We assemble home-therapy kits for a large medical-goods manufacturer, which reopens our price every year.
Its stroke patients need a soft robotic rehabilitation glove to train a weak hand at home.

1. We need 20,000 sets a year. The first version is for the left hand, size L: hands 180 to 195 mm long and 90 to 105 mm wide.
2. It must both curl and open all five digits: at least 75 degrees of curl from the base of the digit to its tip, and at least 10 degrees past straight.
3. Each digit moves at 25 degrees a second and carries 0.1 kg at its tip.
4. Patients train for two 20-minute sessions a day, at six cycles a minute, for a year.
5. The palm stays bare, and the cuff closes and adjusts without tools.
6. A therapist can leave out any digit, at the glove, without tools. Anything turned by hand must survive a twist of 0.3 N m.
7. The part worn on the hand weighs at most 350 g.
8. Whatever is not worn stands on a table and fits in 180 x 180 x 75 mm, not counting what is plugged into it.
9. It runs from our 12 V, 2 A adapter (5.5 x 2.1 mm barrel plug, centre positive) and draws at most 12 W. Our mirror glove plugs in through a two-pole M12 x 1 connector.
10. On pause, at the end of a session or when power fails, it stops pushing or pulling the hand within 2 seconds.
11. Works cost is at most 32 euros a set without the adapter, and we must find 3% more each year.
12. The maker should be an ordinary consumer-health manufacturer: a toolroom, plastics and rubber moulding, machining, sheet metal, cutting and sewing rooms, and assembly, with outside suppliers for electronics, castings, extrusions, springs and standard pneumatic and electrical parts.

The designer's answer:

**What the hand asks for**

The tip load sets the torque. On the longest finger, the pad lies about 85 mm beyond the start of the knuckle, so 0.1 kg asks for 0.98 N x 85 mm = 0.083 N m. I need that in both directions, because a stroke patient often needs more help to open the hand than to close it. The duty is 6 x 20 x 2 x 365 = 87,600 cycles a year, so whatever bends must bend softly.

**Cords or air**

Motors with cords are the obvious route. A cord only pulls, so curling and opening take two cords a digit, ten in all, with guides over every joint and a motor or clutch for each digit. At 32 euros a set that loses. Air pushes and sucks through one tube a digit, and one pump can serve all five.

The pump could ride on the cuff. It weighs 105 g and its three solenoid valves 70 g. I estimate the glove alone at 220 to 270 g, so it would reach about 395 g or more against a limit of 350 g. The pump goes on the table, with one hose to the glove.

**A digit that bends one way**

A smooth silicone tube would curl under pressure but flatten under suction. I use a folded bellows along the back of each digit, tied to a strip that bends but hardly stretches. Pressure lengthens the bellows, the strip holds its length, and the digit curls. Suction reverses it.

The bellows is 19.5 mm over the folds and 12 mm at the roots. Its mean inside radius is about 7 mm, so its area is about 155 mm². At 100 kPa that gives 15.5 N. The axis lies 12 mm above the cloth and the middle of the strip 1 mm above it, so the lever is 11 mm and the torque 0.17 N m. Suction of 80 kPa gives 0.136 N m. If each digit bends evenly along its strip, I estimate that the folds take 0.04 N m of the closing torque in the three longer fingers at full curl, and 0.055 N m in thumb and little finger. On a hand the bending gathers at the joints, and the folds there take more. That is still to be tested.

The folds come in groups of four, 12.5 mm long, with a plain neck between groups. Ribs round the necks keep the bellows from buckling sideways. Separate ribs would mean 26 ribs and 10 end caps to glue down singly. Instead, strip, ribs and caps are one carrier, injection moulded in thermoplastic polyurethane of 80 Shore A. It is 17 mm wide and 20.5 mm high, and the folds clear its strip by about 0.1 mm.

Five digits could mean five pairs of moulds. I make two lengths: seven groups and 156.5 mm for index, middle and ring, five groups and 118.5 mm for thumb and little finger. All are moulded straight, and the fingers' actuators are bent over a hand last when they are bonded. In the little finger, 89 degrees of curl, shared evenly, is 17.8 degrees a group, which stretches each group by 3.4 mm on its axis. Folding takes that up; a plain tube would have to stretch by 27%. The groups over the finger's joints bend and stretch more.

The bellows is blow moulded in plasticised PVC. ABS end fittings can be solvent-cemented to it, which silicone would not allow. At the near end a nipple sits in the base cap and takes the tube. At the far end a plug has a stud buttoned through the tip cap, so that suction pulls the cap as well as the bellows.

**Leaving a digit out**

Electric valves for each digit would add five solenoids. At 2 W each that is 10 W on top of a unit that already draws nearly 12 W. Five quarter-turn hand valves do the job without power. Each has an acetal body and plug with a silicone liner between them. The liner's wall is squeezed from 1.7 to 1.4 mm, which seals the ports and holds the plug where it is set.

A plain two-way valve would trap a shut digit's air, and at home no therapist is there to let it out. So these are three-way valves: the plug's cross hole has a branch, and liner and body have a 2 mm hole in one side. Shut, the valve closes the line and opens the digit to the room. The side hole opens about 10 degrees before the line closes, so no position of the handle traps the air. The liner has a single key, so it goes in only with its hole on the body's. This adds no piece, though the moulds may cost more.

Four valves stand 20 mm apart over the wrist, but their handles are 28 mm long. In a straight row, two shut handles would collide. I step each valve 5.5 mm ahead of the last. The wings are 4.2 mm wide, so they pass with 1.3 mm between them. The thumb's valve sits at the side of the wrist. Behind the cuff, a polypropylene manifold joins the five lines to the hose, inside a small two-part cover that also grips the tubes on their barbs.

**Cloth**

The back panel is loop fabric on neoprene, die-cut, with the hollow of the palm left open. Its flap and the strap close with hook patches anywhere on the loops, which gives the adjustment. Blue knit on neoprene covers the knuckles and forms a backing and a pocket for each digit. The carrier is bonded to the cloth along its whole strip, so it can pull a finger open as well as push it shut.

**The table unit**

The bought pump gives 5 L/min, +150 and -80 kPa. Two three-way solenoids swap its ports between the glove and the room. A third opens to the room when it has no current, so a pause or a power cut vents the line. A relief valve opens at 110 kPa; the bellows must take 120 kPa, to allow for the pump's full flow.

The pump lies in a silicone sleeve, squeezed between two cradle ribs and an ABS saddle, so that it does not buzz against the case. The case is two ABS shells with 2.4 mm walls, split at 40 mm. Only the front wall's ports need a slide in the mould. The board hangs under the lid.

Two-pole plugs on the board come in three series: one for the supply, one for the pump and solenoids, one for the mirror glove. No lead can put 12 V on the controller's input. The four drive plugs can still be swapped among themselves; the final cycling test has to catch that.

**Putting it together**

The cloth is sewn first. Each actuator is built straight: the plug is buttoned into the tip cap, the soaped bellows is stretched and drawn through the soft ribs, and both ends are cemented. The actuators are then bonded over the hand last, and valves, tubes and manifold are pushed on. In the unit, pump and solenoids drop into the bottom shell from above, sockets and switch go in through its front wall, and the board is screwed under the lid. Four screws from below close it. The leads let the lid rise by 50 mm, so the plugs can be pulled for service. The hose comes off at a union nut.

**Check against the brief**

- Volume and hand size: moulds and cutting dies suit 20,000 sets; fit to be tested on hands at both ends of the range.
- Curl and opening: laid out for 86 to 94 degrees and 15 to 17 degrees past straight; to be tested on a hand.
- Tip load: to be tested, since the folds' share is an estimate. With even bending, closing leaves 0.17 - 0.04 = 0.13 N m and opening 0.136 until the finger is straight, against 0.083. Past straight the folds work against the suction. The remaining 0.05 N m must also move the finger, so a strongly clenched hand may not open. The buyer has to say how stiff a hand counts; a stiffer one needs a wider bellows or a longer lever.
- Speed: to be tested. The five bellows hold about 84 cm³, and going from -80 to +100 kPa takes 1.8 x 84 = 151 cm³ of free air, or 1.8 s at full flow. Tubes, growth of the bellows and the pump's falling flow must fit in the rest of a 4.4 s stroke.
- A year's cycles: to be tested. The thin folds are the part at risk. The pump runs 2 x 20 x 365 / 60 = 243 hours, and its supplier must state its life.
- Bare palm and adjustable cuff: met for the cuff and the hollow of the palm; missed at the ball of the thumb, which the cloth does cover. Before release, the back panel must be cut back there to the side of the hand, and whether it then still holds the thumb's actuator has to be tested. The new edge must also leave room for its 7 mm tape beside the thumb's strip. The model still has the panel that covers the ball of the thumb.
- Leaving out a digit: met, if the therapist steadies the valve's body, which hangs on its tubes. A 0.3 N m twist then presses its stop with about 17 MPa, which acetal carries. Whether the union nut's socket, held by two flats in the ABS wall, takes the same twist is still to be worked out and tested.
- Worn mass: estimated at 220 to 270 g; to be weighed.
- Unit size: met, at 150 x 161 x 64.5 mm over sockets, feet and keys.
- Power: to be tested. On ratings, pump 6 W, solenoids 5 W and electronics 0.7 W make 11.7 W, which leaves little for the pump motor's starting current, so the controller must run the pump up slowly. The barrel socket matches, at 5.5 x 2.1 mm. The mirror socket is a two-pole GX12 with M12 x 1 thread; whether the mirror glove's plug is of that series has to be asked.
- Release in 2 seconds: to be tested. Open digits let their air go through the line, and a shut one through the side hole of its own valve. A long finger's bellows holds about 84 x 7 / 31 = 19 cm³, so at 100 kPa 19 cm³ of free air must leave. Even at 10 kPa the 2 mm hole passes about 0.6 x 3.1 mm² x 129 m/s = 240 cm³/s, which makes 0.1 s; nipple and plug in the same path may double that. Before any patient wears the glove, the valve's sealing and the release time of open and shut digits have to be tested. There is no separate emergency stop, though half a turn of the union nut also lets the line's air go. Whether pause key and rocker switch are enough is a question for the buyer.
- Maker: met for moulding, cutting, sewing and assembly; open for the bellows, until its moulding shop confirms that it can blow mould.
- Cost: not costed. Before release, the parts and labour must be priced against 32 euros, and savings found for the yearly 3%. One pump, hand valves, two actuator lengths and control by the pump's speed and time, without angle sensors, all serve it.

design.py (build123d, millimetres) builds the pieces and their assembly, and ends with product, the parts list, where each made piece names the folder of its shop programs. Its other words: bodies: what moves as one, the first standing still; joins: how the copies of a body hold; joints: a tree, each at 0 in the pose drawn; couples: gears, screws, belts and cables; cables: drawn only; order: each copy with the way it comes from, and how far; show: about six seconds of the product at work; stands: false if it is held, hung or bolted down; mounted: what a wall, door or bench holds; slings: cloth or cord fast to two bodies; yearly: how many are made in a year; spec: the ratings, loads, sizes and flows of such a product; drives: what moves each axis; tools: tool points with their payload. Part 1 of 2:

FILE: design.py
"""Soft robotic rehabilitation glove, left hand, size L, as it is worn in a loose grip; with its pump unit."""

import functools
import math

from build123d import *


# ---------------------------------------------------------------- actuators
CAP, GAP, RIB = 15, 12.5, 6.5  # along the strip: end cap, fold group, rib
CARRIER_W, STRIP, AXIS_H = 17, 2, 12  # width, strip thickness, height of the bellows' axis
CAP_WALL, ROOT_R, EDGE_R, DRAFT = 2.5, 1.5, 1, 1
BUTTON_D, BUTTON_Z, BUTTON_SUNK = 5, 10, 0.25  # round mark in the end of the tip cap
BUTTON_HEAD, BUTTON_HOLE, TIP_FLANGE, TIP_PLUG, CEMENT = 1, 3.6, 1.5, 6, 0.05
SEAT_L, SEAT_W, SEAT_SUNK = 7.5, 7, 0.15  # shallow panel in the crown of the base cap
CREST_D, NECK_D, FOLDS, CREST_R, GROOVE_R = 19.5, 12, 4, 0.6, 0.4
RIB_BORE, LEAD_IN, GRIP = NECK_D + 0.1, 0.6, 0.2  # a flange stretches its soft seat by GRIP a side
FOLD_WALL, NECK_WALL, CREST_WALL, CREST_INSIDE_R, MOUTH_AT = 0.45, 0.9, 1.25, 0.4, 1.5
# Degrees in each fold group as the glove is worn in its grip. Carriers and bellows are moulded straight, in two lengths, and bend elastically
BENDS = {
    "Index": (0, 0, 0, 7, 15, 12, 4),
    "Long": (0, 0, 0, 13, 20, 16, 11),  # middle and ring finger
    "Little": (0, 0, 14, 18, 14),
    "Thumb": (0, 0, 0, 0, 0),
}
NIPPLE_PLUG, BEAD, NIPPLE_FLANGE, NIPPLE_BARB, NIPPLE_BORE = 12, 0.4, MOUTH_AT, 8, 2.2
NIPPLE_SHANK, NIPPLE_CREST, NIPPLE_TIP = 4.8, 5.6, 4.2  # a slim barb for 4 mm air tube

# ---------------------------------------------------------------- cloth
CLOTH, TAPE, HOOK = 2, 1, 1.5  # knit on neoprene, binding tape, hook tape
TAPE_W, PATCH_L, PATCH_W, PATCH_R = 7, 24, 18, 3
# A wrap is a flat panel's place on the back of the hand, and its rolls toward the thumb and toward the little finger.
# A roll: where its middle line crosses u = 0, the skew of that line, the angle, and the radius at the middle of the cloth.
HAND_WRAP = (
    Pos(0, 0, 124) * Rot(0, 4, 0) * Rot(7, 0, 0),
    ((-19, -11, 48, 13), (-47, -4, 46.5, 13), (-87, -15, 61.5, 25)),
    ((-8.5, -1.5, 15, 30), (19.5, 13, 43, 13), (39, 8.5, 39, 13), (76.5, 7.5, 41.5, 24), (108.5, 21.5, 65.5, 20)),
)
KNUCKLE_WRAP = (
    Pos(0, 0, 116) * Rot(0, -1, 0) * Rot(7, 0, 0),
    ((-33, -8, 92, 16),),
    ((-18, 0, 9, 20), (-8, 7, 8, 20), (31.5, 10.5, 77.5, 16)),
)
TAPE_LAYER, PATCH_LAYER, STRAP_LAYER = (CLOTH + TAPE) / 2, (CLOTH + HOOK) / 2, CLOTH + HOOK
# Patterns, as corners (u toward the fingers, v toward the little finger, radius)
BOUND_EDGE = [(97, -122, 0), (73, -141, 20), (25, -133, 60), (-15, -117, 12), (-3, -72, 150), (-2, -30, 150), (-2, 42, 150), (-10, 93, 150), (-32, 140, 12), (14, 163, 24), (60, 130, 90), (89, 96, 90), (117, 70, 0)]
KNUCKLE_EDGE = [(118, 50, 0), (118, -62, 0), (113, -88, 0), (96, -108, 0)]
STRAP_PATTERN = [(0, -81, 15), (32, -82, 15), (34, -55, 90), (33, 50, 150), (26, 108, 90), (4, 168, 15), (-24, 154, 15), (-4, 98, 90), (2, 48, 150), (2, -55, 90)]
STRAP_PATCHES = [(17, -62, 90), (-4, 146, 25)]  # u, v, degrees
FLAP_PATCH = (12, -116, 20)  # closes the cuff, under the flap
# Digits: actuator, place of the base cap on the knuckle wrap (u, v, splay), extension, flexion
# The arch of the hand draws the fingers together as they close, and their splay makes up for it: the sheaths just meet in a fist
DIGITS = {
    "Thumb": ("Thumb", (55, -58.5, -44), 16, 86),
    "Index": ("Index", (79, -29, -5), 15, 90),
    "Middle": ("Long", (90, -8, 3), 17, 94),
    "Ring": ("Long", (85, 13, 11.5), 16, 89),
    "Little": ("Little", (92, 35, 15), 17, 89),
}
KNUCKLE_AT = {"Index": 72, "Long": 72, "Little": 53, "Thumb": 67}  # along the strip, where the knuckle begins
TONGUE_W, TONGUE_PAST = 21, 2  # a tongue of the knuckle panel ends just past that place
SEAM_U, WEB = 113, [(127.5, -100.5, 0.6), (118.5, -80, 18), (130, -58, 20), (147, -52, 8)]
# Backing of a digit: width, shoulder radius, offset toward the index, depth of the seam at the nose, nose beyond the tip cap
SHEATHS = {"Index": (26, 9, 0, 7, 11), "Long": (26, 9, 0, 8, 13), "Little": (24, 9, 0, 8, 11), "Thumb": (34, 11, 4, 11, 13)}
SEAM_ROOT_DEPTH, SKIRT = 3.2, 24
POCKET_MOUTH, POCKET_DEPTHS = 21, (12.5, 9)  # from the root of the backing; depth at the mouth and at the nose
OVERCAST_D, THREAD_D, ZIGZAG_W, ZIGZAG_PITCH = 2, 0.7, 3, 5

# ---------------------------------------------------------------- air line
TUBE_D, TUBE_BORE, TUBE_SWELL = 6.5, 4, 8.2
BARB_L, BARB_SHANK, BARB_CREST, BARB_TIP, AIR_BORE = 9, 5.2, 6, 4.8, 2.6  # for 4 mm air tube
VALVE_D, VALVE_FOOT, VALVE_TOP, VALVE_NOTCH = 12, -7, 6.5, 2.5
VALVE_BORE, VALVE_PLAY, STEM_D, STEM_CORE, STEM_WEB, COLLAR_Z = 8.8, 0.25, 6, 3.2, 2.6, 5
VALVE_VENT = 2  # the way from a shut digit to the room
CATCH, CATCH_Z, CATCH_ROOM, PRONG_GAP, PRONG_ROOT = 0.3, -5.5, 8.8, 4.4, -2.8
LINER_D, LINER_BORE, LINER_L, LINER_HOLE, SPLINE_W, SPLINE_REACH = 9, 5.6, 6.4, 3, 1.6, 5  # its wall is squeezed from 1.7 to 1.4
HUB_D, HUB_H, HUB_EYE, HANDLE_L, WING_W, WING_H, WING_BLEND, WING_EDGE_R, LUG_W = 11, 4.5, 5.4, 28, 4.2, 3, 4, 0.8, 3
# Each valve stands a step ahead of the last, outside the quarters that its neighbour's wings sweep: any of them shut, in any order
VALVE_PITCH, VALVE_STAGGER, VALVE_SHUT, THUMB_VALVE_TURN = 20, 5.5, -90, -70
VALVE_ROW = Pos(14, 4, 134.5) * Rot(0, 7, 0) * Rot(-4, 0, 0)
THUMB_VALVE = Pos(9.5, -47.5, 106.5) * Rot(0, 0, -8) * Rot(0, 23, 0) * Rot(76, 0, 0)
COMB_BACK, COMB_D, COMB_BORE, COMB_END = 54, 8, 3.6, 4.5  # manifold, behind the cuff
COVER_W, COVER_FRONT, COVER_REAR, COVER_H, COVER_R, COVER_WALL = 3 * VALVE_PITCH + 17, 9.5, 20, 6.5, 6, 1.6  # one half of its box
COVER_SCREW, COVER_BOSS_D, COVER_PILOT_D, COVER_RECESS_D, COVER_PINCH, PIN_TAPER = (-12, 22), 4.4, 1.7, 4.6, 0.3, 0.01

# ---------------------------------------------------------------- pump unit, with its ports toward -Y
CASE_W, CASE_D, CASE_H, CASE_R, CASE_EDGE_R, WALL, FOOT_H = 150, 154, 60, 16, 6, 2.4, 3
RIM, LIP_H, LIP_PLAY = 40, 2, 0.15
TOWER_D, RECESS_D, BOSS_D, PILOT_D, PILOT_DEPTH, SCREW_HOLE, RIB_T, POST_R = 9.6, 6.4, 5.8, 2.1, 10, 3.2, 1.4, 0.6
TOWERS, FEET = ([(i * x, j * y) for i in (-1, 1) for j in (-1, 1)] for x, y in ((62, 64), (46, 60)))
VENT_AT, VENT_L, VENT_W, VENT_PITCH, VENTS = (0, -60), 14, 2, 6, 9
AIR_Z, PORT_Z, PAD_Z = 20, 19.75, 12.5  # axis of pump and solenoids; of the ports; top of the bosses on the floor
PORTS = {"air": (47, 10), "mirror": (18, 12), "jack": (-10, 8)}  # place along the front, thread
SOCKET_FLATS, PORT_PLAY = 9, 0.3  # two flats keep the air socket from turning in the wall
ROCKER_X, ROCKER_CUT, ROCKER_BODY = -40, (13, 19.2), (19, 12.7)  # 13 x 19 snap-in rocker switch
PUMP_X, PUMP_Y, PUMP_PORTS, HEAD_D, HEAD_L, MOTOR_D, MOTOR_L = -26, 46, 16, 32, 30, 28, 38
SLEEVE_BORE, SLEEVE_D, SLEEVE_L = 27, 33.9, 30  # 27 x 33 tube; its outside as it is stretched over the can of the 385 motor
SADDLE_X, SADDLE_W, SADDLE_T, SADDLE_SPAN, SADDLE_D, SADDLE_DROP, CRADLE_D = 23, 12, 2, 45, 34.4, 0.5, 33
SOLENOID, SOLENOID_Y, SOLENOID_PITCH, EAR_X, EAR_T = (32, 15, 13), -11, 24, 8, 1
SLACK_Z, SLACK_R, SUPPLY_SLACK_R = 33, 6, 8  # service loops of the leads
BOARD_W, BOARD_D, BOARD_T, BOARD_R, BOARD_Y, BOARD_Z = 100, 62, 1.6, 3, -8, 47
# On the board
BOARD_HOLES = [(-45, -26), (0, -26), (45, -26), (-45, 26), (45, 26)]
DISPLAY_Y, KEY_Y, KEY_PITCH, KEYS, TACT_H = 19, -14, 15, 5, 5
# Two-pole JST sockets underneath: x, y, degrees, series. Supply, drives and mirror contact each have their own series, so no lead fits where it would do harm
SOCKETS = {
    "supply": (-30, -24.5, 0, "VH"), "mirror": (18, -26, 0, "PH"),
    "pump": (45, 16.5, 90, "XH"), "pressure": (45, 5.5, 90, "XH"), "suction": (45, -5.5, 90, "XH"), "vent": (45, -16.5, 90, "XH"),
}
POLE_PITCH = {"VH": 3.96, "XH": 2.5, "PH": 2}
LEAD_ENTRY = {"VH": 16.5, "XH": 11, "PH": 8}  # under the board, where a lead goes into its plug
LEAD_D, LEAD_PITCH = {"VH": 1.8, "XH": 1.4, "PH": 1.4}, 1.6  # AWG 20 for the supply and AWG 24 for the rest, as the crimps of each series take them
WINDOW_W, WINDOW_D, PANE_LAP, PANE_T = 44, 16, 4, 1
KEY_D, KEY_PLAY, KEY_PROUD, PLUNGER_D, MAT_W, MAT_D, MAT_T = 9, 0.4, 1.5, 3.5, 76, 14, 1


# ================================================================ actuators
def length(bends):
    return 2 * CAP + len(bends) * GAP + (len(bends) - 1) * RIB


def group_start(k):
    return CAP + k * (GAP + RIB)


def spine(bends, s):
    """The frame on the strip's underside, s along it: X toward the tip, Z through the ribs. The middle of the strip keeps its length."""
    frame, done = Location(), 0
    for k, angle in enumerate(bends):
        run = min(s - group_start(k), GAP)
        if angle and run > 0:
            drop = GAP / math.radians(angle) - STRIP / 2
            frame *= Pos(group_start(k) - done, 0, -drop) * Rot(0, angle * run / GAP, 0) * Pos(0, 0, drop)
            done = group_start(k) + run
    return frame * Pos(s - done, 0, 0)


def spot(frame, x=0, y=0, z=0):
    return (frame * Pos(x, y, z)).position


def across(frame):
    """The plane square to a frame's X."""
    return Plane(frame * Plane.YZ.location)


def spine_wire(bends, start, end):
    marks = [start, *(s for k, angle in enumerate(bends) if angle for s in (group_start(k), group_start(k) + GAP) if start < s < end), end]
    edges = []
    for a, b in zip(marks, marks[1:]):
        p, q, r = (spot(spine(bends, s)) for s in (a, (a + b) / 2, b))
        edges.append(Edge.make_line(p, r) if (p + r - 2 * q).length < 1e-6 else Edge.make_three_point_arc(p, q, r))
    return Wire(edges)


def arch(width):
    """A round-topped section about the bellows' axis."""
    with BuildSketch() as section:
        with BuildLine():
            Polyline((width / 2, AXIS_H), (width / 2, 0), (-width / 2, 0), (-width / 2, AXIS_H))
            ThreePointArc((-width / 2, AXIS_H), (0, AXIS_H + width / 2), (width / 2, AXIS_H))
        make_face()
    return section.sketch


def gap_profile(bends, k):
    """The side view of the room between two ribs."""
    a, mid, b = (spine(bends, group_start(k) + run) for run in (-0.2, GAP / 2, GAP + 0.2))
    high = AXIS_H + CARRIER_W
    with BuildSketch() as profile:
        with BuildLine():
            floor = [(p.X, p.Z) for p in (spot(f, z=STRIP) for f in (a, mid, b))]
            ThreePointArc(*floor) if bends[k] else Line(floor[0], floor[2])
            Polyline(floor[2], *((p.X, p.Z) for p in (spot(f, z=high) for f in (b, a))), floor[0])
        make_face()
        fillet([v for v in profile.vertices() if min(math.dist((v.X, v.Y), p) for p in floor) < 0.01], ROOT_R)
    return profile.face()


def tip(bends, back=0, z=AXIS_H):
    """A frame in the tip cap, so far back from its end, X outward."""
    return spine(bends, length(bends) - back) * Pos(0, 0, z)


def core_rod(bends, out):
    """The bore through base cap and ribs, up to the tip cap's end wall."""
    with BuildSketch() as section:
        with Locations((0, AXIS_H)):
            Circle(RIB_BORE / 2)
    with BuildPart() as rod:
        sweep(across(Pos(-out, 0, 0)) * section.sketch, spine_wire(bends, -out, length(bends) - CAP_WALL))
    return rod.part


def button_seat(bends, out):
    """The stepped hole in the tip cap's end wall."""
    floor, wide = -BUTTON_SUNK - BUTTON_HEAD, (BUTTON_D + CEMENT) / 2
    with BuildPart() as seat:
        revolve(turned([(-CAP_WALL, 0), (-CAP_WALL, BUTTON_HOLE / 2), (floor, BUTTON_HOLE / 2), (floor, wide), (out, wide), (out, 0)]), Axis.X)
    return tip(bends, 0, BUTTON_Z) * seat.part


def lead_ins(bends):
    """A chamfer at each mouth of the bore, over which the folds slide."""
    mouths = [(0, 0), *((group_start(k) + run, turn) for k in range(len(bends)) for run, turn in ((0, 180), (GAP, 0)))]
    cone = Solid.make_cone(RIB_BORE / 2 + 1.5 * LEAD_IN, RIB_BORE / 2 - 0.5 * LEAD_IN, 2 * LEAD_IN, across(Pos(-0.5 * LEAD_IN, 0, 0)))
    return [spine(bends, s) * Pos(0, 0, AXIS_H) * Rot(0, turn, 0) * cone for s, turn in mouths]


@functools.cache
def carrier(bends):
    """Arched ribs and two caps on one strip that bends but hardly stretches."""
    path, side_view = spine_wire(bends, 0, length(bends)), Plane.XZ.offset(CARRIER_W / 2 + 0.5)
    with BuildPart() as part:
        sweep(Plane.YZ * arch(CARRIER_W), path)
        split(bisect_by=Plane.XZ)
        extrude([side_view * gap_profile(bends, k) for k in range(len(bends))], CARRIER_W / 2 + 1, dir=(0, 1, 0), taper=DRAFT, mode=Mode.SUBTRACT)
        crown_edges = part.faces().filter_by(GeomType.CYLINDER).edges()
        side_edges = [e for e in part.faces().sort_by(Axis.Y)[0].edges() if e not in crown_edges and path.distance_to(e @ 0.5) > CARRIER_W / 2 + 0.01]
        fillet(side_edges + [e for e in crown_edges if e.geom_type != GeomType.LINE], EDGE_R)
        add(core_rod(bends, 1), mode=Mode.SUBTRACT)
        add(lead_ins(bends), mode=Mode.SUBTRACT)
        add(button_seat(bends, 1), mode=Mode.SUBTRACT)
        with BuildSketch(Plane.YZ):
            with Locations((0, AXIS_H)):
                Rectangle(SEAT_W, CARRIER_W, align=(Align.CENTER, Align.MIN))
                Circle(CARRIER_W / 2 - SEAT_SUNK, mode=Mode.SUBTRACT)
        extrude(amount=SEAT_L, mode=Mode.SUBTRACT)
        mirror(about=Plane.XZ)
    return part.part


def fold_turns(bends, inside, over):
    """The turns of a bellows' outline, each the centre of an arc (along the strip, from the axis) and its radius, which is negative in a groove."""
    fold, neck, top, top_r = (FOLD_WALL, NECK_WALL, CREST_WALL, CREST_INSIDE_R) if inside else (0, 0, 0, CREST_R)
    crest, groove, pitch = CREST_D / 2 - top - top_r, NECK_D / 2 + GROOVE_R, GAP / FOLDS
    turns = [(MOUTH_AT - over, NECK_D / 2 - neck, 0)]
    for start in map(group_start, range(len(bends))):
        turns += [(start, groove, -GROOVE_R - neck)]
        for i in range(1, FOLDS + 1):
            turns += [(start + (i - 0.5) * pitch, crest, top_r), (start + i * pitch, groove, -GROOVE_R - (fold if i < FOLDS else neck))]
    return turns + [(length(bends) - CAP_WALL - TIP_FLANGE + over, NECK_D / 2 - neck, 0)]


def bellows_form(bends, inside, over=0):
    """The outside or the inside of a bellows, so far over its ends. Each turn is revolved where the strip carries it; flanks and necks span from turn to turn."""
    turns, spans = fold_turns(bends, inside, over), []
    for (s0, r0, a), (s1, r1, b) in zip(turns, turns[1:]):
        slope = math.atan2(r1 - r0, s1 - s0) + math.asin((b - a) / math.hypot(s1 - s0, r1 - r0))
        spans.append(Vector(-math.sin(slope), math.cos(slope)))
    frames = [spine(bends, s) * Pos(0, 0, AXIS_H) for s, _, _ in turns]

    def on(k, side):
        return spot(frames[k], *(Vector(0, turns[k][1]) + side * turns[k][2]))

    def round_axis(k, edge):
        return Face.revolve(edge, 360, Axis(spot(frames[k]), spot(frames[k], 1) - spot(frames[k])))

    def ring(k, side):
        return Edge.make_circle(turns[k][1] + side.Y * turns[k][2], across(frames[k] * Pos(side.X * turns[k][2], 0, 0)))

    faces = [Face(Wire(ring(k, spans[k]))) for k in (0, -1)]
    for k, side in enumerate(spans):
        in_line = (frames[k].inverse() * frames[k + 1]).position.cross(Vector(1, 0, 0)).length < 1e-6
        faces.append(round_axis(k, Edge.make_line(on(k, side), on(k + 1, side))) if in_line else Face.make_surface_from_curves(ring(k, side), ring(k + 1, side)))
        if k:
            faces.append(round_axis(k, Edge.make_three_point_arc(on(k, spans[k - 1]), on(k, (spans[k - 1] + side).normalized()), on(k, side))))
    return Solid(Shell(faces)).fix()


@functools.cache
def bellows(bends):
    """One blown tube: groups of rounded folds, and a thicker neck under each rib and cap."""
    with BuildPart() as part:
        add(bellows_form(bends, False))
        add(bellows_form(bends, True, 1), mode=Mode.SUBTRACT)
    return part.part


def turned(outline):
    """A section (along X, radius), to be revolved about X."""
    with BuildSketch() as section:
        with BuildLine():
            Polyline(*outline, close=True)
        make_face()
    return section.sketch


def spigot(reach):
    """The section of a hollow plug for a bellows' end, whose bead spreads the neck against the cap."""
    r = (NECK_D - CEMENT) / 2 - NECK_WALL
    return [(0, r), (reach - 3, r), (reach - 2.8, r + BEAD), (reach - 2.2, r + BEAD), (reach - 0.1, r - 0.4), (reach, r - 1.3), (0, r - 1.5)]


def make_tip_plug():
    """Cemented in the far end of a bellows. Its stud is buttoned through the tip cap, so that suction pulls on the cap, and its head is the round mark there."""
    under, shank, head = -BUTTON_SUNK - BUTTON_HEAD, (BUTTON_HOLE - CEMENT) / 2, BUTTON_D / 2
    stud = [(-CAP_WALL - 0.2, 0), (-CAP_WALL - 0.2, shank), (under, shank), (under, head), (under + 0.3, head), (-BUTTON_SUNK, shank), (-BUTTON_SUNK, 0)]
    with BuildPart() as part:
        revolve(Pos(-CAP_WALL - TIP_FLANGE, 0, 0) * Rot(0, 0, 180) * turned([(-TIP_FLANGE, 0), (0.15 - TIP_FLANGE, NECK_D / 2), (0, NECK_D / 2), *spigot(TIP_PLUG), (0, 0)]), Axis.X)
        revolve(Pos(0, 0, BUTTON_Z - AXIS_H) * turned(stud), Axis((0, 0, BUTTON_Z - AXIS_H), (1, 0, 0)))
    return part.part


def make_nipple():
    """Cemented in the mouth of a bellows, with its flange pressed in the base cap; a barb takes the tube"""
    flange, shank = RIB_BORE / 2 + GRIP, NIPPLE_SHANK / 2
    root, end = -NIPPLE_FLANGE, -NIPPLE_FLANGE - NIPPLE_BARB
    spout = [(end, NIPPLE_BORE / 2 + 0.1), (end, NIPPLE_TIP / 2), (end + 3, NIPPLE_CREST / 2), (end + 3, shank), (root, shank)]
    with BuildPart() as part:
        revolve(turned([*spout, (root, flange - LEAD_IN), (root + LEAD_IN, flange), (0, flange), *spigot(NIPPLE_PLUG), (0, NIPPLE_BORE / 2)]), Axis.X)
    return part.part


# ================================================================ flat-cut cloth
def rolls(wrap, layer):
    """For each side, its rolls in the flat of that layer: the way across it, where it starts, its radius and its angle."""
    sides = []
    for way, side in zip((-1, 1), wrap[1:]):
        grown, found = Vector(), []
        for v, skew, angle, radius in side:
            over, angle = Vector(-math.sin(math.radians(skew)), math.cos(math.radians(skew))) * way, math.radians(angle)
            found.append((over, v * over.Y - radius * angle / 2 + grown.dot(over), radius + layer, angle))
            grown += over * layer * angle
        sides.append(found)
    return sides


def rolled(over, start, radius, angle):
    """Where the flat goes that lies beyond so much of a roll."""
    centre = over * start - Vector(0, 0, radius)
    return Pos(centre) * Location((0, 0, 0), Vector(0, 0, 1).cross(over), math.degrees(angle)) * Pos(-centre - over * radius * angle)


def lay(wrap, u, v, layer=0):
    """The frame on the hand of a point of the flat, in the middle of the cloth."""
    frame = Pos(0, 0, layer)
    for side in rolls(wrap, layer):
        for over, start, radius, angle in side:
            beyond = over.dot(Vector(u, v)) - start
            if beyond <= 0:
                break
            frame *= rolled(over, start, radius, min(beyond / radius, angle))
    return frame * Pos(u, v)


def on_layer(wrap, layer, u, v):
    """The point of an outer layer's flat that lies over (u, v)."""
    point = Vector(u, v)
    for side in rolls(wrap, 0):
        for over, start, radius, angle in side:
            beyond = over.dot(Vector(u, v)) - start
            if beyond <= 0:
                break
            point += over * layer * min(beyond / radius, angle)
    return point


def pattern(corners):
    """A flat pattern from its corners (u, v, radius)."""
    with BuildSketch() as flat:
        with BuildLine():
            Polyline(*(c[:2] for c in corners), close=True)
        make_face()
        for u, v, radius in corners:
            if radius:
                fillet(flat.vertices().sort_by_distance((u, v, 0))[0], radius)
    return flat.face()


def zone(flat, start, end):
    """The part of a pattern between two lines, each (way across, distance)."""
    for line, keep in ((start, 1), (end, -1)):
        if line:
            over, at = line
            side = Face.make_rect(2000, 2000, Plane(over * (at + 1000 * keep), x_dir=over, z_dir=(0, 0, 1)))
            flat = [f for part in flat for f in (part.intersect(side) or ShapeList()).faces()]
    return flat


def roll_of(face, over, start, radius, angle, thickness):
    """A strip of pattern bent round its roll: a tube, trimmed by radial cuts along the strip's outline."""
    along = over.cross(Vector(0, 0, 1))
    axis = Plane(over * start - Vector(0, 0, radius), x_dir=(0, 0, 1), z_dir=-along).location * Rot(0, 0, math.degrees(angle) / 2)

    def outline(height):
        edges = []
        for edge in face.outer_wire().edges():
            flat = [edge @ (i / 10) for i in range(11)]
            points = [spot(axis, height, height * math.tan((over.dot(p) - start) / radius - angle / 2), -along.dot(p)) for p in flat]
            edges.append(Edge.make_spline(points, parameters=list(range(11))))
        return edges

    inner, outer = outline((radius - thickness) * math.cos(angle / 2)), outline(radius + thickness)
    walls = [Face.make_surface_from_curves(a, b) for a, b in zip(inner, outer)]
    cutter = Solid(Shell([*walls, Face(Wire(inner)), Face(Wire(outer))]))
    seam = Plane(axis * Rot(0, 0, 180) * Pos(0, 0, -400))
    return cutter.intersect(Solid.make_cylinder(radius + thickness / 2, 800, seam).cut(Solid.make_cylinder(radius - thickness / 2, 800, seam))).solids()


def wrapped(corners, wrap, layer=0, thickness=CLOTH):
    """A flat pattern wrapped round the hand, flat by flat and roll by roll."""
    flat, sides, parts = [pattern(corners)], rolls(wrap, layer), []

    def plates(faces, frame):
        return [frame * Solid.extrude(f.moved(Pos(0, 0, -thickness / 2)), (0, 0, thickness)) for f in faces]

    parts += plates(zone(zone(flat, None, sides[0][0][:2]), None, sides[1][0][:2]), Pos(0, 0, layer))
    for side in sides:
        frame, rest = Pos(0, 0, layer), flat
        for (over, start, radius, angle), following in zip(side, [*side[1:], None]):
            end = (over, start + radius * angle)
            parts += [frame * s for f in zone(rest, (over, start), end) for s in roll_of(f, over, start, radius, angle, thickness)]
            frame, rest = frame * rolled(over, start, radius, angle), zone(rest, end, None)
            parts += plates(zone(rest, None, following and following[:2]), frame)
    faces = [f for p in parts for f in p.faces()]
    middles = [f.center(CenterOf.MASS) for f in faces]
    return Solid(Shell([f for f, m in zip(faces, middles) if sum((m - n).length < 0.01 for n in middles) == 1]))


def tongue(digit):
    """The corners of a digit's tongue in the knuckle panel's flat: the end's two, and the root's two."""
    kind, (u, v, splay), *_ = DIGITS[digit]
    width, _, offset, *_ = SHEATHS[kind]
    half, end = TONGUE_W / 2 + (width - SHEATHS["Index"][0]) / 2, KNUCKLE_AT[kind] + TONGUE_PAST
    return [tuple(round(c, 1) for c in spot(Pos(u, v) * Rot(0, 0, splay), s, offset + side * half))[:2] for s in (end, end - 20) for side in (-1, 1)]


def knuckle_pattern():
    corners = [(SEAM_U, -62, 40), (SEAM_U, 50, 0), (SEAM_U - 1, 68, 0), (126, 68, 10)]
    fingers = [tongue(d) for d in ("Little", "Ring", "Middle", "Index")]
    for this, after in zip(fingers, [*fingers[1:], None]):
        corners += [(*this[1], 0), (*this[0], 0)]
        if after:
            crotch = min(this[0][0], after[1][0]) - 4
            edges = [(crotch, end[1] + (root[1] - end[1]) * (end[0] - crotch) / (end[0] - root[0])) for end, root in ((this[0], this[2]), (after[1], after[3]))]
            corners += [(u, round(v, 1), 1.5) for u, v in edges]
    thumb = tongue("Thumb")
    return corners + WEB[::-1] + [(*thumb[1], 0), (*thumb[0], 0), (*thumb[2], 0), (104, -88, 20)]


def binding_pattern():
    """A band along the bound edge of the back panel."""
    edge = [on_layer(HAND_WRAP, TAPE_LAYER, u, v) for u, v, _ in BOUND_EDGE]
    ways = [(b - a).normalized() for a, b in zip(edge, edge[1:])]
    outer, inner = [], []
    for point, a, b, (_, _, radius) in zip(edge, [ways[0], *ways], [*ways, ways[-1]], BOUND_EDGE):
        inward = (a + b).cross(Vector(0, 0, 1)) * (TAPE_W / (1 + a.dot(b)))
        outer.append((round(point.X, 1), round(point.Y, 1), radius))
        inner.append((round(point.X + inward.X, 1), round(point.Y + inward.Y, 1), radius and radius + math.copysign(TAPE_W, a.cross(b).Z)))
    return outer + inner[::-1]


def make_back_panel():
    """Black loop fabric round wrist, back and ball of the thumb. Its flap laps under the wrist, and the palm stays open."""
    with BuildPart() as part:
        add(wrapped(BOUND_EDGE + KNUCKLE_EDGE, HAND_WRAP))
    return part.part


def make_knuckle_panel():
    """Blue knit over the knuckles and the web of the thumb, with a tongue for each digit."""
    with BuildPart() as part:
        add(wrapped(knuckle_pattern(), KNUCKLE_WRAP))
    return part.part


def make_binding():
    """Elastic tape along cuff and palm."""
    with BuildPart() as part:
        add(wrapped(binding_pattern(), HAND_WRAP, TAPE_LAYER, TAPE))
    return part.part


def make_wrist_strap():
    with BuildPart() as part:
        add(wrapped(STRAP_PATTERN, HAND_WRAP, STRAP_LAYER))
    return part.part


def make_hook_patch():
    with BuildPart() as part:
        with BuildSketch():
            RectangleRounded(PATCH_L, PATCH_W, PATCH_R)
        extrude(amount=HOOK)
    return part.part


# ================================================================ stretched cloth
def seam_frame(kind):
    """In a carrier's frame: the plane of the overcast seam, from the root of the backing toward its nose; and the length to the nose's centre."""
    bends, (width, _, offset, depth, nose) = BENDS[kind], SHEATHS[kind]
    root = spot(spine(bends, KNUCKLE_AT[kind] + TONGUE_PAST), 0, offset, -SEAM_ROOT_DEPTH)
    centre = spot(spine(bends, length(bends) + nose - width / 2), 0, offset, -depth)
    return Pos(root) * Rot(0, math.degrees(math.atan2(root.Z - centre.Z, centre.X - root.X)), 0) * Pos(-0.8, 0, 0), (centre - root).length + 0.8


def finger_form(kind, inset):
    """The back of a digit, under its carrier, in the seam's frame; inset by the cloth, it is the last that the cloth is stretched on."""
    bends, (width, shoulder, offset, _, nose) = BENDS[kind], SHEATHS[kind]
    start, end, to_seam = KNUCKLE_AT[kind] - 12, length(bends) + nose - width / 2, seam_frame(kind)[0].inverse() * Pos(0, offset, 0)
    with BuildSketch() as section:
        with Locations((0, -inset)):
            Rectangle(width - 2 * inset, SKIRT - inset, align=(Align.CENTER, Align.MAX))
        fillet(section.vertices().group_by(Axis.Y)[-1], shoulder - inset)
    with BuildSketch() as half:
        add(section.sketch)
        split(bisect_by=Plane.YZ)
    nose_frame = to_seam * spine(bends, end)
    with BuildPart() as part:
        sweep(across(to_seam * spine(bends, start)) * section.sketch, spine_wire(bends, start, end).moved(to_seam))
        revolve(across(nose_frame) * half.sketch, Axis(spot(nose_frame), spot(nose_frame, z=-1) - spot(nose_frame)), 180)
    return part.part


@functools.cache
def backing(kind):
    """The cloth on the back of a digit, as the finger stretches it. It is sewn to its tongue under the strip, which bridges the seam"""
    with BuildPart() as part:
        add(finger_form(kind, 0))
        add(finger_form(kind, CLOTH), mode=Mode.SUBTRACT)
        split(bisect_by=Plane.XY)
        split(bisect_by=Plane.YZ)
    return part.part


def pad_form(kind, inset):
    """The pad of a digit, a cone with a round end that hangs under the seam."""
    half, reach = SHEATHS[kind][0] / 2 - 0.3, seam_frame(kind)[1]
    (r0, z0), (r1, z1) = (((half**2 + d**2) / (2 * d), (half**2 - d**2) / (2 * d)) for d in (depth * half / 13 for depth in POCKET_DEPTHS))
    span = math.hypot(reach - POCKET_MOUTH, z1 - z0)
    lean = math.asin((r1 - r0) / span)
    axis = Pos(POCKET_MOUTH, 0, z0) * Rot(0, -math.degrees(math.asin((z1 - z0) / span)), 0)
    r = r1 - inset
    touch = (span - r * math.sin(lean), r * math.cos(lean))
    with BuildSketch() as section:
        with BuildLine():
            Polyline((span + r, 0), (-10, 0), (-10, touch[1] - (touch[0] + 10) * math.tan(lean)), touch)
            RadiusArc(touch, (span + r, 0), r)
        make_face()
    with BuildPart() as part:
        revolve(axis * Rot(90, 0, 0) * section.sketch, Axis(spot(axis), spot(axis, 1) - spot(axis)))
    return part.part


@functools.cache
def pocket(kind):
    with BuildPart() as part:
        add(pad_form(kind, 0))
        add(pad_form(kind, CLOTH), mode=Mode.SUBTRACT)
        split(bisect_by=Plane.XY, keep=Keep.BOTTOM)
        split(bisect_by=Plane.YZ.offset(POCKET_MOUTH))
    return part.part


def make_thumb_carrier():
    return carrier(BENDS["Thumb"])


def make_index_carrier():
    return carrier(BENDS["Index"])


def make_long_carrier():
    return carrier(BENDS["Long"])


def make_little_carrier():
    return carrier(BENDS["Little"])


def make_thumb_bellows():
    return bellows(BENDS["Thumb"])


def make_index_bellows():
    return bellows(BENDS["Index"])


def make_long_bellows():
    return bellows(BENDS["Long"])


def make_little_bellows():
    return bellows(BENDS["Little"])


def make_thumb_backing():
    return backing("Thumb")


def make_index_backing():
    return backing("Index")


def make_long_backing():
    return backing("Long")


def make_little_backing():
    return backing("Little")


def make_thumb_pocket():
    return pocket("Thumb")


def make_index_pocket():
    return pocket("Index")


def make_long_pocket():
    return pocket("Long")


def make_little_pocket():
    return pocket("Little")


# ================================================================ valves and tubes
def barb(root, bore=0):
    """The section of a barb for 4 mm tube that starts at root along X."""
    end = root + BARB_L
    return [(root, bore / 2), (root, BARB_SHANK / 2), (end - 4.5, BARB_SHANK / 2), (end - 4.5, BARB_CREST / 2), (end - 4, BARB_CREST / 2), (end, BARB_TIP / 2), (end, bore / 2)]


def air_way(mouth, bore):
    """The section of a tapered bore along X, from the middle of a fitting to its mouth."""
    return turned([(0, 0), (0, bore / 2 - PIN_TAPER * mouth), (mouth, bore / 2), (mouth, 0)])


def make_valve_body():
    """A barrel with two barbs, a vent hole toward -Y and a keyway for its liner. The notch in its rim gives the plug a quarter turn."""
    inner, floor, root = VALVE_BORE / 2, (STEM_D + VALVE_PLAY) / 2, VALVE_D / 2 + 0.4
    with BuildPart() as part:
        with Locations((0, 0, VALVE_FOOT)):
            Cylinder(VALVE_D / 2, VALVE_TOP - VALVE_FOOT, rotation=(0, 0, 45), align=(Align.CENTER, Align.CENTER, Align.MIN))
        Cylinder(TUBE_SWELL / 2 - 0.6, 2 * root, rotation=(0, 90, 0))
        for turn in (0, 180):
            revolve(Rot(0, 0, turn) * turned(barb(root)), Axis.X)
            revolve(Rot(0, 0, turn) * air_way(root + BARB_L, AIR_BORE + 0.2), Axis.X, mode=Mode.SUBTRACT)
        bore = [(VALVE_FOOT, 0), (VALVE_FOOT, CATCH_ROOM / 2), (CATCH_Z, CATCH_ROOM / 2), (CATCH_Z, floor), (-LINER_L / 2 - 0.4, floor), (-LINER_L / 2, floor + 0.4),
                (-LINER_L / 2, inner), (VALVE_TOP - 0.4, inner), (VALVE_TOP, inner + 0.4), (VALVE_TOP, 0)]
        revolve(Rot(0, 0, 45) * Rot(0, -90, 0) * turned(bore), Axis.Z, mode=Mode.SUBTRACT)
        with Locations((0, 0, -LINER_L / 2)):
            Box(SPLINE_W, SPLINE_REACH, VALVE_D, align=(Align.CENTER, Align.MIN, Align.MIN), mode=Mode.SUBTRACT)
        with Locations((0, -VALVE_D / 2, 0)):
            Cylinder(VALVE_VENT / 2, VALVE_D, rotation=(90, 0, 0), mode=Mode.SUBTRACT)
        with Locations((LUG_W / 2, -LUG_W / 2, VALVE_TOP)):
            Box(VALVE_D, VALVE_D, VALVE_NOTCH, align=(Align.MAX, Align.MIN, Align.MAX), mode=Mode.SUBTRACT)
    return part.part


def make_valve_liner():
    """Seals round each port, open or shut, and holds the plug where it is set. Its one key keeps its vent hole on the body's"""
    with BuildPart() as part:
        with BuildSketch():
            Circle(LINER_D / 2)
            Rectangle(SPLINE_W, SPLINE_REACH, align=(Align.CENTER, Align.MIN))
            Circle(LINER_BORE / 2, mode=Mode.SUBTRACT)
        extrude(amount=LINER_L / 2, both=True)
        Cylinder(LINER_HOLE / 2, VALVE_D, rotation=(0, 90, 0), mode=Mode.SUBTRACT)
        with Locations((0, -VALVE_D / 2, 0)):
            Cylinder(VALVE_VENT / 2, VALVE_D, rotation=(90, 0, 0), mode=Mode.SUBTRACT)
    return part.part


def make_valve_plug():
    """A greased plug with a two-wing handle. Its cross hole lies along the wings, and two prongs snap under the barrel's floor.
    Shut, a branch of the cross hole faces the digit's barb, and one end of the cross hole faces the vent hole."""
    stem, collar, top = STEM_D / 2, (VALVE_BORE - VALVE_PLAY) / 2, VALVE_TOP + HUB_H
    catch, crest, foot, lug = CATCH_Z - VALVE_PLAY, (STEM_D + VALVE_PLAY) / 2 + CATCH, VALVE_FOOT + 0.1, VALVE_D / 2 + 0.4
    section = [(top - WING_H, 0), (top - WING_H, HUB_D / 2), (VALVE_TOP, HUB_D / 2), (VALVE_TOP, collar), (COLLAR_Z, collar), (COLLAR_Z, stem),
               (catch, stem), (catch, crest), (catch - 0.3, crest), (foot, LINER_BORE / 2), (foot, 0)]
    core = [(STEM_WEB, 0), (STEM_WEB, STEM_CORE / 2 - 0.1), (VALVE_TOP, STEM_CORE / 2), (VALVE_TOP, HUB_EYE / 2 - 0.1), (top, HUB_EYE / 2), (top, 0)]
    with BuildPart() as part:
        with BuildSketch(Plane.XY.offset(top)) as handle:
            SlotOverall(HANDLE_L, WING_W)
            Circle(HUB_D / 2)
            fillet([v for v in handle.vertices() if abs(v.X) < HUB_D / 2], WING_BLEND)
        extrude(amount=-WING_H)
        fillet(part.edges().group_by(Axis.Z)[-1], WING_EDGE_R)
        revolve(Rot(0, 0, 90) * Rot(0, -90, 0) * turned(section), Axis.Z)
        revolve(Rot(0, 0, 90) * Rot(0, -90, 0) * turned(core), Axis.Z, mode=Mode.SUBTRACT)
        for start, inner in ((VALVE_TOP - VALVE_NOTCH + VALVE_PLAY, LINER_D / 2), (COLLAR_Z, stem)):
            with Locations((-lug, 0, start)):
                Box(lug - inner, LUG_W - 0.1, top - WING_H + 0.2 - start, align=(Align.MIN, Align.CENTER, Align.MIN))
        Cylinder(AIR_BORE / 2, VALVE_D, rotation=(0, 90, 0), mode=Mode.SUBTRACT)
        with Locations((0, VALVE_D / 2, 0)):
            Cylinder(VALVE_VENT / 2, VALVE_D, rotation=(90, 0, 0), mode=Mode.SUBTRACT)
        with BuildSketch(Plane.XZ):
            with Locations((0, PRONG_ROOT)):
                RectangleRounded(PRONG_GAP, VALVE_D, 0.4, align=(Align.CENTER, Align.MAX))
        extrude(amount=STEM_D, both=True, mode=Mode.SUBTRACT)
    return part.part


def comb_half(branches, pitch):
    return (branches - 1) * pitch / 2 + COMB_END


def comb(branches, pitch):
    """A pipe along Y with a barb at each end, and a row of barbs toward +X."""
    half, root = comb_half(branches, pitch), COMB_END + 1
    with BuildPart() as part:
        Cylinder(COMB_D / 2, 2 * half, rotation=(90, 0, 0))
        for y in ((k - (branches - 1) / 2) * pitch for k in range(branches)):
            stub = [(0, 0), (0, COMB_D / 2 - 0.6), (root, COMB_D / 2 - 0.6), *barb(root)[1:]]
            revolve(Pos(0, y) * turned(stub), Axis((0, y, 0), (1, 0, 0)))
            revolve(Pos(0, y) * air_way(root + BARB_L, AIR_BORE), Axis((0, y, 0), (1, 0, 0)), mode=Mode.SUBTRACT)
        for turn in (90, -90):
            revolve(Rot(0, 0, turn) * Rot(90, 0, 0) * turned(barb(half)), Axis.Y)
            revolve(Rot(0, 0, turn) * Rot(90, 0, 0) * air_way(half + BARB_L, COMB_BORE), Axis.Y, mode=Mode.SUBTRACT)
    return part.part


def make_manifold():
    """Four barbs for the fingers, the thumb's at one end and the hose's at the other"""
    return comb(4, VALVE_PITCH)


def tub(width, depth, radius, height, edge, inset=0):
    """A drafted block with round corners that stands on z = 0; inset, it is the room inside."""
    with BuildPart() as part:
        with BuildSketch():
            RectangleRounded(width - 2 * inset, depth - 2 * inset, radius - inset)
        extrude(amount=height - inset, taper=DRAFT)
        fillet(part.edges().group_by(Axis.Z)[-1], edge - inset)
    return part.part


def cover_room(inset):
    return Pos((COVER_FRONT - COVER_REAR) / 2, 0) * tub(COVER_FRONT + COVER_REAR, COVER_W, COVER_R, COVER_H, COVER_WALL + 0.6, inset)


def make_manifold_cover():
    """Two alike close round the manifold, with a screw from each side, and pinch each tube on its barb"""
    notch, (x, y) = TUBE_SWELL / 2 - COVER_PINCH, COVER_SCREW
    with BuildPart() as part:
        add(cover_room(0))
        add(cover_room(COVER_WALL), mode=Mode.SUBTRACT)
        Cylinder(notch, 2 * COVER_W, rotation=(90, 0, 0), mode=Mode.SUBTRACT)
        with BuildSketch(Plane.YZ):
            with GridLocations(VALVE_PITCH, 0, 4, 1):
                Circle(notch)
        extrude(amount=2 * COVER_FRONT, mode=Mode.SUBTRACT)
        post([(x, y)], COVER_RECESS_D + 2.4, 0, COVER_H - COVER_WALL)
        post([(x, y)], COVER_RECESS_D, COVER_WALL, COVER_H, Mode.SUBTRACT)
        post([(x, y)], COVER_PILOT_D + 0.9, COVER_WALL, 0, Mode.SUBTRACT)
        post([(x, -y)], COVER_BOSS_D, 0, COVER_H - COVER_WALL)
        post([(x, -y)], COVER_PILOT_D, COVER_H - 0.9, 0, Mode.SUBTRACT)
    return part.part


ON_BARB = (BARB_L + 0.5, BARB_SHANK + 0.2, TUBE_SWELL)  # a tube's end: length, bore and outside as it is stretched
ON_NIPPLE = (NIPPLE_BARB + 0.5, NIPPLE_SHANK, TUBE_D + 0.5)


def tube(start, end, via=(), ends=(ON_BARB, ON_BARB), bend=None):
    """Air tube between two barbs, each a frame at the barb's root with X along it. With bend, via are corners of that radius."""
    leads = [frame * Pos(fit[0] + 3, 0, 0) for frame, fit in zip((start, end), ends)]
    ways = [spot(frame, 1) - spot(frame) for frame in (start, end)]
    with BuildSketch() as ring:
        Circle(TUBE_D / 2)
        Circle(TUBE_BORE / 2, mode=Mode.SUBTRACT)
    a, b = map(spot, leads)
    with BuildLine() as path:
        if bend:
            FilletPolyline(a, *via, b, radius=bend)
        elif (b - a).cross(ways[0]).length < 1e-6:
            Line(a, b)
        else:
            add(Edge.make_spline([a, *via, b], [ways[0], -ways[1]]))
    with BuildPart() as part:
        sweep(across(leads[0]) * ring.sketch, path.wire())
        for frame, way, (run, inside, outside) in zip((start, end), ways, ends):
            section = [(0, inside / 2), (0, outside / 2), (run, outside / 2), (run + 3, TUBE_D / 2), (run + 3, TUBE_BORE / 2), (run, inside / 2)]
            revolve(frame * turned(section), Axis(spot(frame), way))
    return part.part


# ================================================================ pump unit
SADDLE_SCREWS = [(SADDLE_X, PUMP_Y + side * SADDLE_SPAN / 2) for side in (-1, 1)]
SOLENOIDS = [Pos(PUMP_X + SOLENOID[0] / 2, SOLENOID_Y + side * SOLENOID_PITCH, AIR_Z) for side in (1, 0, -1)]  # pressure, suction, vent
EARS = [(side * EAR_X, side * SOLENOID_PITCH / 2) for side in (-1, 1)]
SOLENOID_SCREWS = [tuple(spot(frame, *ear))[:2] for frame in SOLENOIDS for ear in EARS]
BOARD_SCREWS = [(x, y + BOARD_Y) for x, y in BOARD_HOLES]
KEY_PLACES = [(k - (KEYS - 1) / 2) * KEY_PITCH for k in range(KEYS)]
ROOF, BOARD_TOP = CASE_H - WALL, BOARD_Z + BOARD_T


def cone(diameter, start, end, draft=DRAFT / 2):
    """A drafted round on the Z axis that has its diameter at start and grows toward end."""
    grown = diameter / 2 + abs(end - start) * math.tan(math.radians(draft))
    return Solid.make_cone(diameter / 2, grown, abs(end - start), Plane((0, 0, start), z_dir=(0, 0, end - start)))


def post(places, diameter, start, end, mode=Mode.ADD):
    add([Pos(x, y) * cone(diameter, start, end) for x, y in places], mode=mode)


def roots(part, z):
    """The edges where posts and ribs meet the floor or the roof."""
    level = part.faces().filter_by(Plane.XY).filter_by_position(Axis.Z, z - 0.01, z + 0.01).sort_by(SortBy.AREA)[-1]
    return [edge for wire in level.inner_wires() for edge in wire.edges()]


def bottom_room(inset):
    return Pos(0, 0, RIM) * Rot(180, 0, 0) * tub(CASE_W, CASE_D, CASE_R, RIM, CASE_EDGE_R, inset)


def top_room(inset):
    return Pos(0, 0, RIM) * tub(CASE_W, CASE_D, CASE_R, CASE_H - RIM, CASE_EDGE_R, inset)


def rim_outline(inset):
    with BuildSketch(Plane.XY.offset(RIM)) as outline:
        RectangleRounded(CASE_W - 2 * inset, CASE_D - 2 * inset, CASE_R - inset)
    return outline.sketch


def port(x):
    """A frame on the outside of the front wall, Z outward."""
    return Pos(x, (RIM - PORT_Z) * math.tan(math.radians(DRAFT)) - CASE_D / 2, PORT_Z) * Rot(90 + DRAFT, 0, 0)


def make_bottom_shell():
    """Carries pump, solenoids and ports. The screws that close the case sit deep in four towers."""
    with BuildPart() as part:
        add(bottom_room(0))
        extrude(rim_outline(WALL / 2 + LIP_PLAY), LIP_H)
        add(bottom_room(WALL), mode=Mode.SUBTRACT)
        extrude(rim_outline(WALL), LIP_H, mode=Mode.SUBTRACT)
        with BuildSketch(Plane.XY.offset(WALL)):
            with Locations(*((SADDLE_X + side * (SLEEVE_L / 2 - 4), PUMP_Y) for side in (-1, 1))):
                Rectangle(RIB_T, CRADLE_D + 2)
        extrude(amount=PAD_Z - WALL, taper=DRAFT / 2)
        with Locations((SADDLE_X, PUMP_Y, AIR_Z)):
            Cylinder(CRADLE_D / 2, SLEEVE_L, rotation=(0, 90, 0), mode=Mode.SUBTRACT)
        post(TOWERS, TOWER_D, RIM, WALL)
        post(SADDLE_SCREWS + SOLENOID_SCREWS, BOSS_D, PAD_Z, WALL)
        fillet(roots(part, WALL), POST_R)
        post(TOWERS, RECESS_D, RIM - WALL, 0, Mode.SUBTRACT)
        post(TOWERS, SCREW_HOLE, RIM, RIM - WALL, Mode.SUBTRACT)
        post(SADDLE_SCREWS + SOLENOID_SCREWS, PILOT_D, PAD_Z - PILOT_DEPTH, PAD_Z, Mode.SUBTRACT)
        with BuildSketch():
            with Locations(VENT_AT):
                with GridLocations(VENT_PITCH, 0, VENTS, 1):
                    SlotOverall(VENT_L, VENT_W, rotation=90)
        extrude(amount=WALL, mode=Mode.SUBTRACT)
        with BuildSketch(Plane.XZ.offset(CASE_D / 2)):
            for x, thread in PORTS.values():
                with Locations((x, PORT_Z)):
                    Circle((thread + PORT_PLAY) / 2)
            with Locations((PORTS["air"][0], PORT_Z)):
                with GridLocations(SOCKET_FLATS + PORT_PLAY + 2, 0, 2, 1):
                    Rectangle(2, SOCKET_FLATS, mode=Mode.SUBTRACT)
            with Locations((ROCKER_X, PORT_Z)):
                Rectangle(*ROCKER_CUT)
        extrude(amount=-2 * WALL, mode=Mode.SUBTRACT)
    return part.part


def pane_outline(play=0):
    with BuildSketch() as outline:
        RectangleRounded(WINDOW_W + 2 * (PANE_LAP + play), WINDOW_D + 2 * (PANE_LAP + play), PANE_LAP + play)
    return outline.sketch


def make_top_shell():
    """Carries window, keys and board."""
    with BuildPart() as part:
        add(top_room(0))
        add(top_room(WALL), mode=Mode.SUBTRACT)
        extrude(rim_outline(WALL / 2), LIP_H + 2 * LIP_PLAY, mode=Mode.SUBTRACT)
        for places, end in ((TOWERS, RIM), (BOARD_SCREWS, BOARD_TOP)):
            post(places, BOSS_D, end, ROOF)
            post(places, PILOT_D, ROOF + 0.6, end, Mode.SUBTRACT)
        fillet(roots(part, ROOF), POST_R)
        extrude(Pos(0, BOARD_Y + DISPLAY_Y, CASE_H) * pane_outline(LIP_PLAY), -PANE_T, mode=Mode.SUBTRACT)
        with BuildSketch(Plane.XY.offset(ROOF)):
            with Locations((0, BOARD_Y + DISPLAY_Y)):
                RectangleRounded(WINDOW_W, WINDOW_D, 1.5)
            with Locations(*((x, BOARD_Y + KEY_Y) for x in KEY_PLACES)):
                Circle(KEY_D / 2 + KEY_PLAY)
        extrude(amount=WALL, mode=Mode.SUBTRACT)
    return part.part


def make_window():
    with BuildPart() as part:
        extrude(pane_outline(), PANE_T)
    return part.part


def keypad_room(inset):
    return tub(MAT_W, MAT_D, 3, ROOF - BOARD_TOP, MAT_T + 0.4, inset)

def make_keypad():
    """Five keys on a skin. Its skirt stands on the board, round the switches, and holds it against the roof."""
    keys, top = [(x, 0) for x in KEY_PLACES], ROOF - BOARD_TOP
    with BuildPart() as part:
        add(keypad_room(0))
        add(keypad_room(MAT_T), mode=Mode.SUBTRACT)
        post(keys, PLUNGER_D, TACT_H + 0.28, top - MAT_T)
        post(keys, KEY_D, top + WALL + KEY_PROUD, top)
        fillet(part.edges().group_by(Axis.Z)[-1], 1)
    return part.part


def saddle_profile(grow):
    """The section of the room under the saddle, grown by its wall."""
    r, high = SADDLE_D / 2 + grow, AIR_Z - SADDLE_DROP - PAD_Z
    foot = r + high * math.tan(math.radians(3 * DRAFT))
    with BuildSketch(Plane.YZ) as profile:
        with BuildLine():
            Polyline((r, high), (foot, 0), (-foot, 0), (-r, high))
            ThreePointArc((-r, high), (0, high + r), (r, high))
        make_face()
    return profile.sketch


def make_pump_saddle():
    """Its crown squeezes the pump's sleeve into the cradle. Its legs clear the sleeve, so that they don't spread the bosses."""
    with BuildPart() as part:
        extrude(saddle_profile(SADDLE_T), SADDLE_W, both=True)
        Box(2 * SADDLE_W, 2 * SADDLE_SPAN, SADDLE_T, align=(Align.CENTER, Align.CENTER, Align.MIN))
        extrude(saddle_profile(0), SADDLE_W, both=True, mode=Mode.SUBTRACT)
        with BuildSketch():
            RectangleRounded(SADDLE_W, SADDLE_SPAN + 8, 3)
        extrude(amount=SLEEVE_D, taper=DRAFT, mode=Mode.INTERSECT)
        with GridLocations(0, SADDLE_SPAN, 1, 2):
            Hole(SCREW_HOLE / 2)
    return part.part


def make_junction():
    """Joins the three solenoids to the air port and the relief valve."""
    return comb(len(SOLENOIDS), SOLENOID_PITCH)


def make_control_board():
    with BuildPart() as part:
        with BuildSketch():
            RectangleRounded(BOARD_W, BOARD_D, BOARD_R)
            with Locations(*BOARD_HOLES):
                Circle(SCREW_HOLE / 2, mode=Mode.SUBTRACT)
        extrude(amount=BOARD_T)
    return part.part


def make_pump():
    """Ported cap, diaphragm block, crank housing and motor, along X from the roots of the ports."""
    head, motor, end = HEAD_D / 2, MOTOR_D / 2, HEAD_L + MOTOR_L
    with BuildPart() as part:
        revolve(turned([(0, 0), (0, head - 1), (1, head), (8, head), (8, head - 0.6), (9, head - 0.6), (9, head), (HEAD_L - 3, head), (HEAD_L, motor),
                        (end - 1, motor), (end, motor - 1), (end, 4), (end + 2, 4), (end + 2, 0)]), Axis.X)
        for y in (-PUMP_PORTS / 2, PUMP_PORTS / 2):
            revolve(Pos(0, y) * Rot(0, 0, 180) * turned(barb(0, AIR_BORE)), Axis((0, y, 0), (1, 0, 0)))
            with Locations((end, y, 0)):
                Box(4, 0.5, 2.8, align=(Align.MIN, Align.CENTER, Align.CENTER))
    return part.part


def make_pump_sleeve():
    with BuildPart() as part:
        revolve(turned([(x * SLEEVE_L / 2, d / 2) for x, d in ((-1, SLEEVE_BORE), (1, SLEEVE_BORE), (1, SLEEVE_D), (-1, SLEEVE_D))]), Axis.X)
    return part.part


def solenoid_body():
    """A barb at each end, on a foot with two ears."""
    long, wide, high = SOLENOID
    with BuildPart() as part:
        Box(long, wide, high)
        chamfer(part.edges().filter_by(Axis.X).group_by(Axis.Z)[-1], 1)
        with BuildSketch(Plane.XY.offset(PAD_Z - AIR_Z)):
            Rectangle(2 * EAR_X + 7, wide)
            with Locations(*((x, y - math.copysign(3, y)) for x, y in EARS)):
                SlotCenterToCenter(6, 7, rotation=90)
            with Locations(*EARS):
                Circle(SCREW_HOLE / 2, mode=Mode.SUBTRACT)
        extrude(amount=EAR_T)
        for turn in (0, 180):
            revolve(Rot(0, 0, turn) * turned(barb(long / 2)), Axis.X)
    return part.part


def make_solenoid():
    """Joins the pump's barb at -X to the line's at +X or to the vent on top. Its seats are left out"""
    long, _, high = SOLENOID
    with BuildPart() as part:
        add(solenoid_body())
        Cylinder(AIR_BORE / 2, long + 2 * BARB_L, rotation=(0, 90, 0), mode=Mode.SUBTRACT)
        with Locations((5 - long / 2, 0, high / 2)):
            Cylinder(2, 4, align=(Align.CENTER, Align.CENTER, Align.MIN))
            Cylinder(1, 4, align=(Align.CENTER, Align.CENTER, Align.MIN), mode=Mode.SUBTRACT)
    return part.part


def make_vent_solenoid():
    """Without current its spring opens the line's barb at +X to the room at -X."""
    with BuildPart() as part:
        add(solenoid_body())
        with GridLocations(SOLENOID[0] + BARB_L, 0, 2, 1):
            Cylinder(AIR_BORE / 2, BARB_L, rotation=(0, 90, 0), mode=Mode.SUBTRACT)
    return part.part


def spun(outline):
    """A bought round part from its section (along Z, radius)."""
    with BuildPart() as part:
        revolve(Rot(0, -90, 0) * turned(outline), Axis.Z)
    return part.part


def make_relief_valve():
    seat = BARB_SHANK / 2 + 0.1
    return spun([(0, seat), (0, 5), (13, 5), (13, 4), (18, 4), (18, 0), (BARB_L + 1, 0), (BARB_L + 1, seat)])


SOCKET_IN, SOCKET_FLANGE, SOCKET_OUT, PLUG_L = 10, 2.5, 5, 14  # M10 x 1 on both sides of a hexagon
PLUG_COLLAR_D, PLUG_COLLAR, UNION_D, UNION_LIP, UNION_PLAY, FLUTES = 8.6, 2.5, 16, 2.5, 0.3, 12


def make_air_socket():
    r, mouth = PORTS["air"][1] / 2, SOCKET_FLANGE + SOCKET_OUT
    inward = [(-z, radius) for z, radius in barb(SOCKET_IN, AIR_BORE)[:0:-1]]
    with BuildPart() as part:
        add(spun([*inward, (-SOCKET_IN, r), (mouth, r), (mouth, AIR_BORE / 2)]))
        with GridLocations(SOCKET_FLATS + 2, 0, 2, 1):
            Box(2, 2 * r, SOCKET_IN, align=(Align.CENTER, Align.CENTER, Align.MAX), mode=Mode.SUBTRACT)
        add(nut(r, 14, SOCKET_FLANGE))
    return part.part


def make_air_plug():
    """The hose's stem. It doesn't turn: the union nut draws the seal in its collar against the socket's mouth."""
    mouth, collar = SOCKET_FLANGE + SOCKET_OUT, PLUG_COLLAR_D / 2
    stem = [(mouth + PLUG_COLLAR, BARB_CREST / 2), (PLUG_L, BARB_CREST / 2)]
    return spun([(mouth, AIR_BORE / 2), (mouth, collar), (mouth + PLUG_COLLAR, collar), *stem, *barb(PLUG_L, AIR_BORE)[1:]])


def make_union_nut():
    """Turns freely on the stem. Half a turn back lifts the seal and lets the glove's air go."""
    r, eye, start, lip = PORTS["air"][1] / 2, (BARB_CREST + UNION_PLAY) / 2, SOCKET_FLANGE + 1, SOCKET_FLANGE + SOCKET_OUT + PLUG_COLLAR
    with BuildPart() as part:
        add(spun([(start, r), (start, UNION_D / 2), (lip + UNION_LIP - 1, UNION_D / 2), (lip + UNION_LIP, UNION_D / 2 - 1), (lip + UNION_LIP, eye), (lip, eye), (lip, r)]))
        with BuildSketch():
            with PolarLocations(UNION_D / 2 + 0.7, FLUTES):
                Circle(1.5)
        extrude(amount=PLUG_L, mode=Mode.SUBTRACT)
    return part.part


def make_mirror_socket():
    r = PORTS["mirror"][1] / 2
    return spun([(-14, 0), (-14, 3), (-10, 3), (-10, r), (0, r), (0, r + 1.5), (1.5, r + 1.5), (1.5, r), (6, r), (6, r - 1.5), (-2, r - 1.5), (-2, 0)])


def make_jack():
    return spun([(-13, 0), (-13, 3.25), (-8, 3.25), (-8, 4), (0, 4), (0, 5), (2, 5), (2, 2.8), (-7, 2.8), (-7, 1), (0.5, 1), (0.5, 0)])


def make_rocker():
    with BuildPart() as part:
        Box(21, 15, 2, align=(Align.CENTER, Align.CENTER, Align.MIN))
        Box(*ROCKER_BODY, 11, align=(Align.CENTER, Align.CENTER, Align.MAX))
        with Locations((-3.5, 0, -11), (3.5, 0, -11)):
            Box(0.8, 4.8, 6, align=(Align.CENTER, Align.CENTER, Align.MAX))
        with BuildSketch(Plane.XZ):
            Polygon((-8, 2), (8, 2), (8, 5), (0, 3), (-8, 2.5), align=None)
        extrude(amount=5, both=True)
        with BuildSketch(Plane.XZ):
            Polygon((ROCKER_BODY[0] / 2, -WALL - 0.05), (ROCKER_BODY[0] / 2, -9), (ROCKER_BODY[0] / 2 + 0.6, -WALL - 0.05), align=None)
            mirror(about=Plane.YZ)
        extrude(amount=2, both=True)
    return part.part


def nut(thread, flats, height):
    with BuildPart() as part:
        with BuildSketch():
            RegularPolygon(flats / 2, 6, major_radius=False)
            Circle(thread / 2, mode=Mode.SUBTRACT)
        extrude(amount=height)
    return part.part


def tapping_screw(diameter, shank, head_d, head_h):
    """A pan head with a cross recess."""
    r, head = diameter / 2, head_d / 2
    with BuildPart() as part:
        add(spun([(-shank, 0), (-shank, 0.2 * r), (1.6 * r - shank, r), (0, r), (0, head), (0.6 * head_h, head), (head_h, 0.65 * head), (head_h, 0)]))
        with BuildSketch(Plane.XY.offset(head_h)):
            Rectangle(diameter, r / 2)
            Rectangle(r / 2, diameter)
        extrude(amount=-0.6 * head_h, mode=Mode.SUBTRACT)
    return part.part


def make_screw():
    return tapping_screw(2.9, 9.5, 5.5, 2.4)


def make_cover_screw():
    return tapping_screw(2.2, 6.5, 4.2, 1.8)
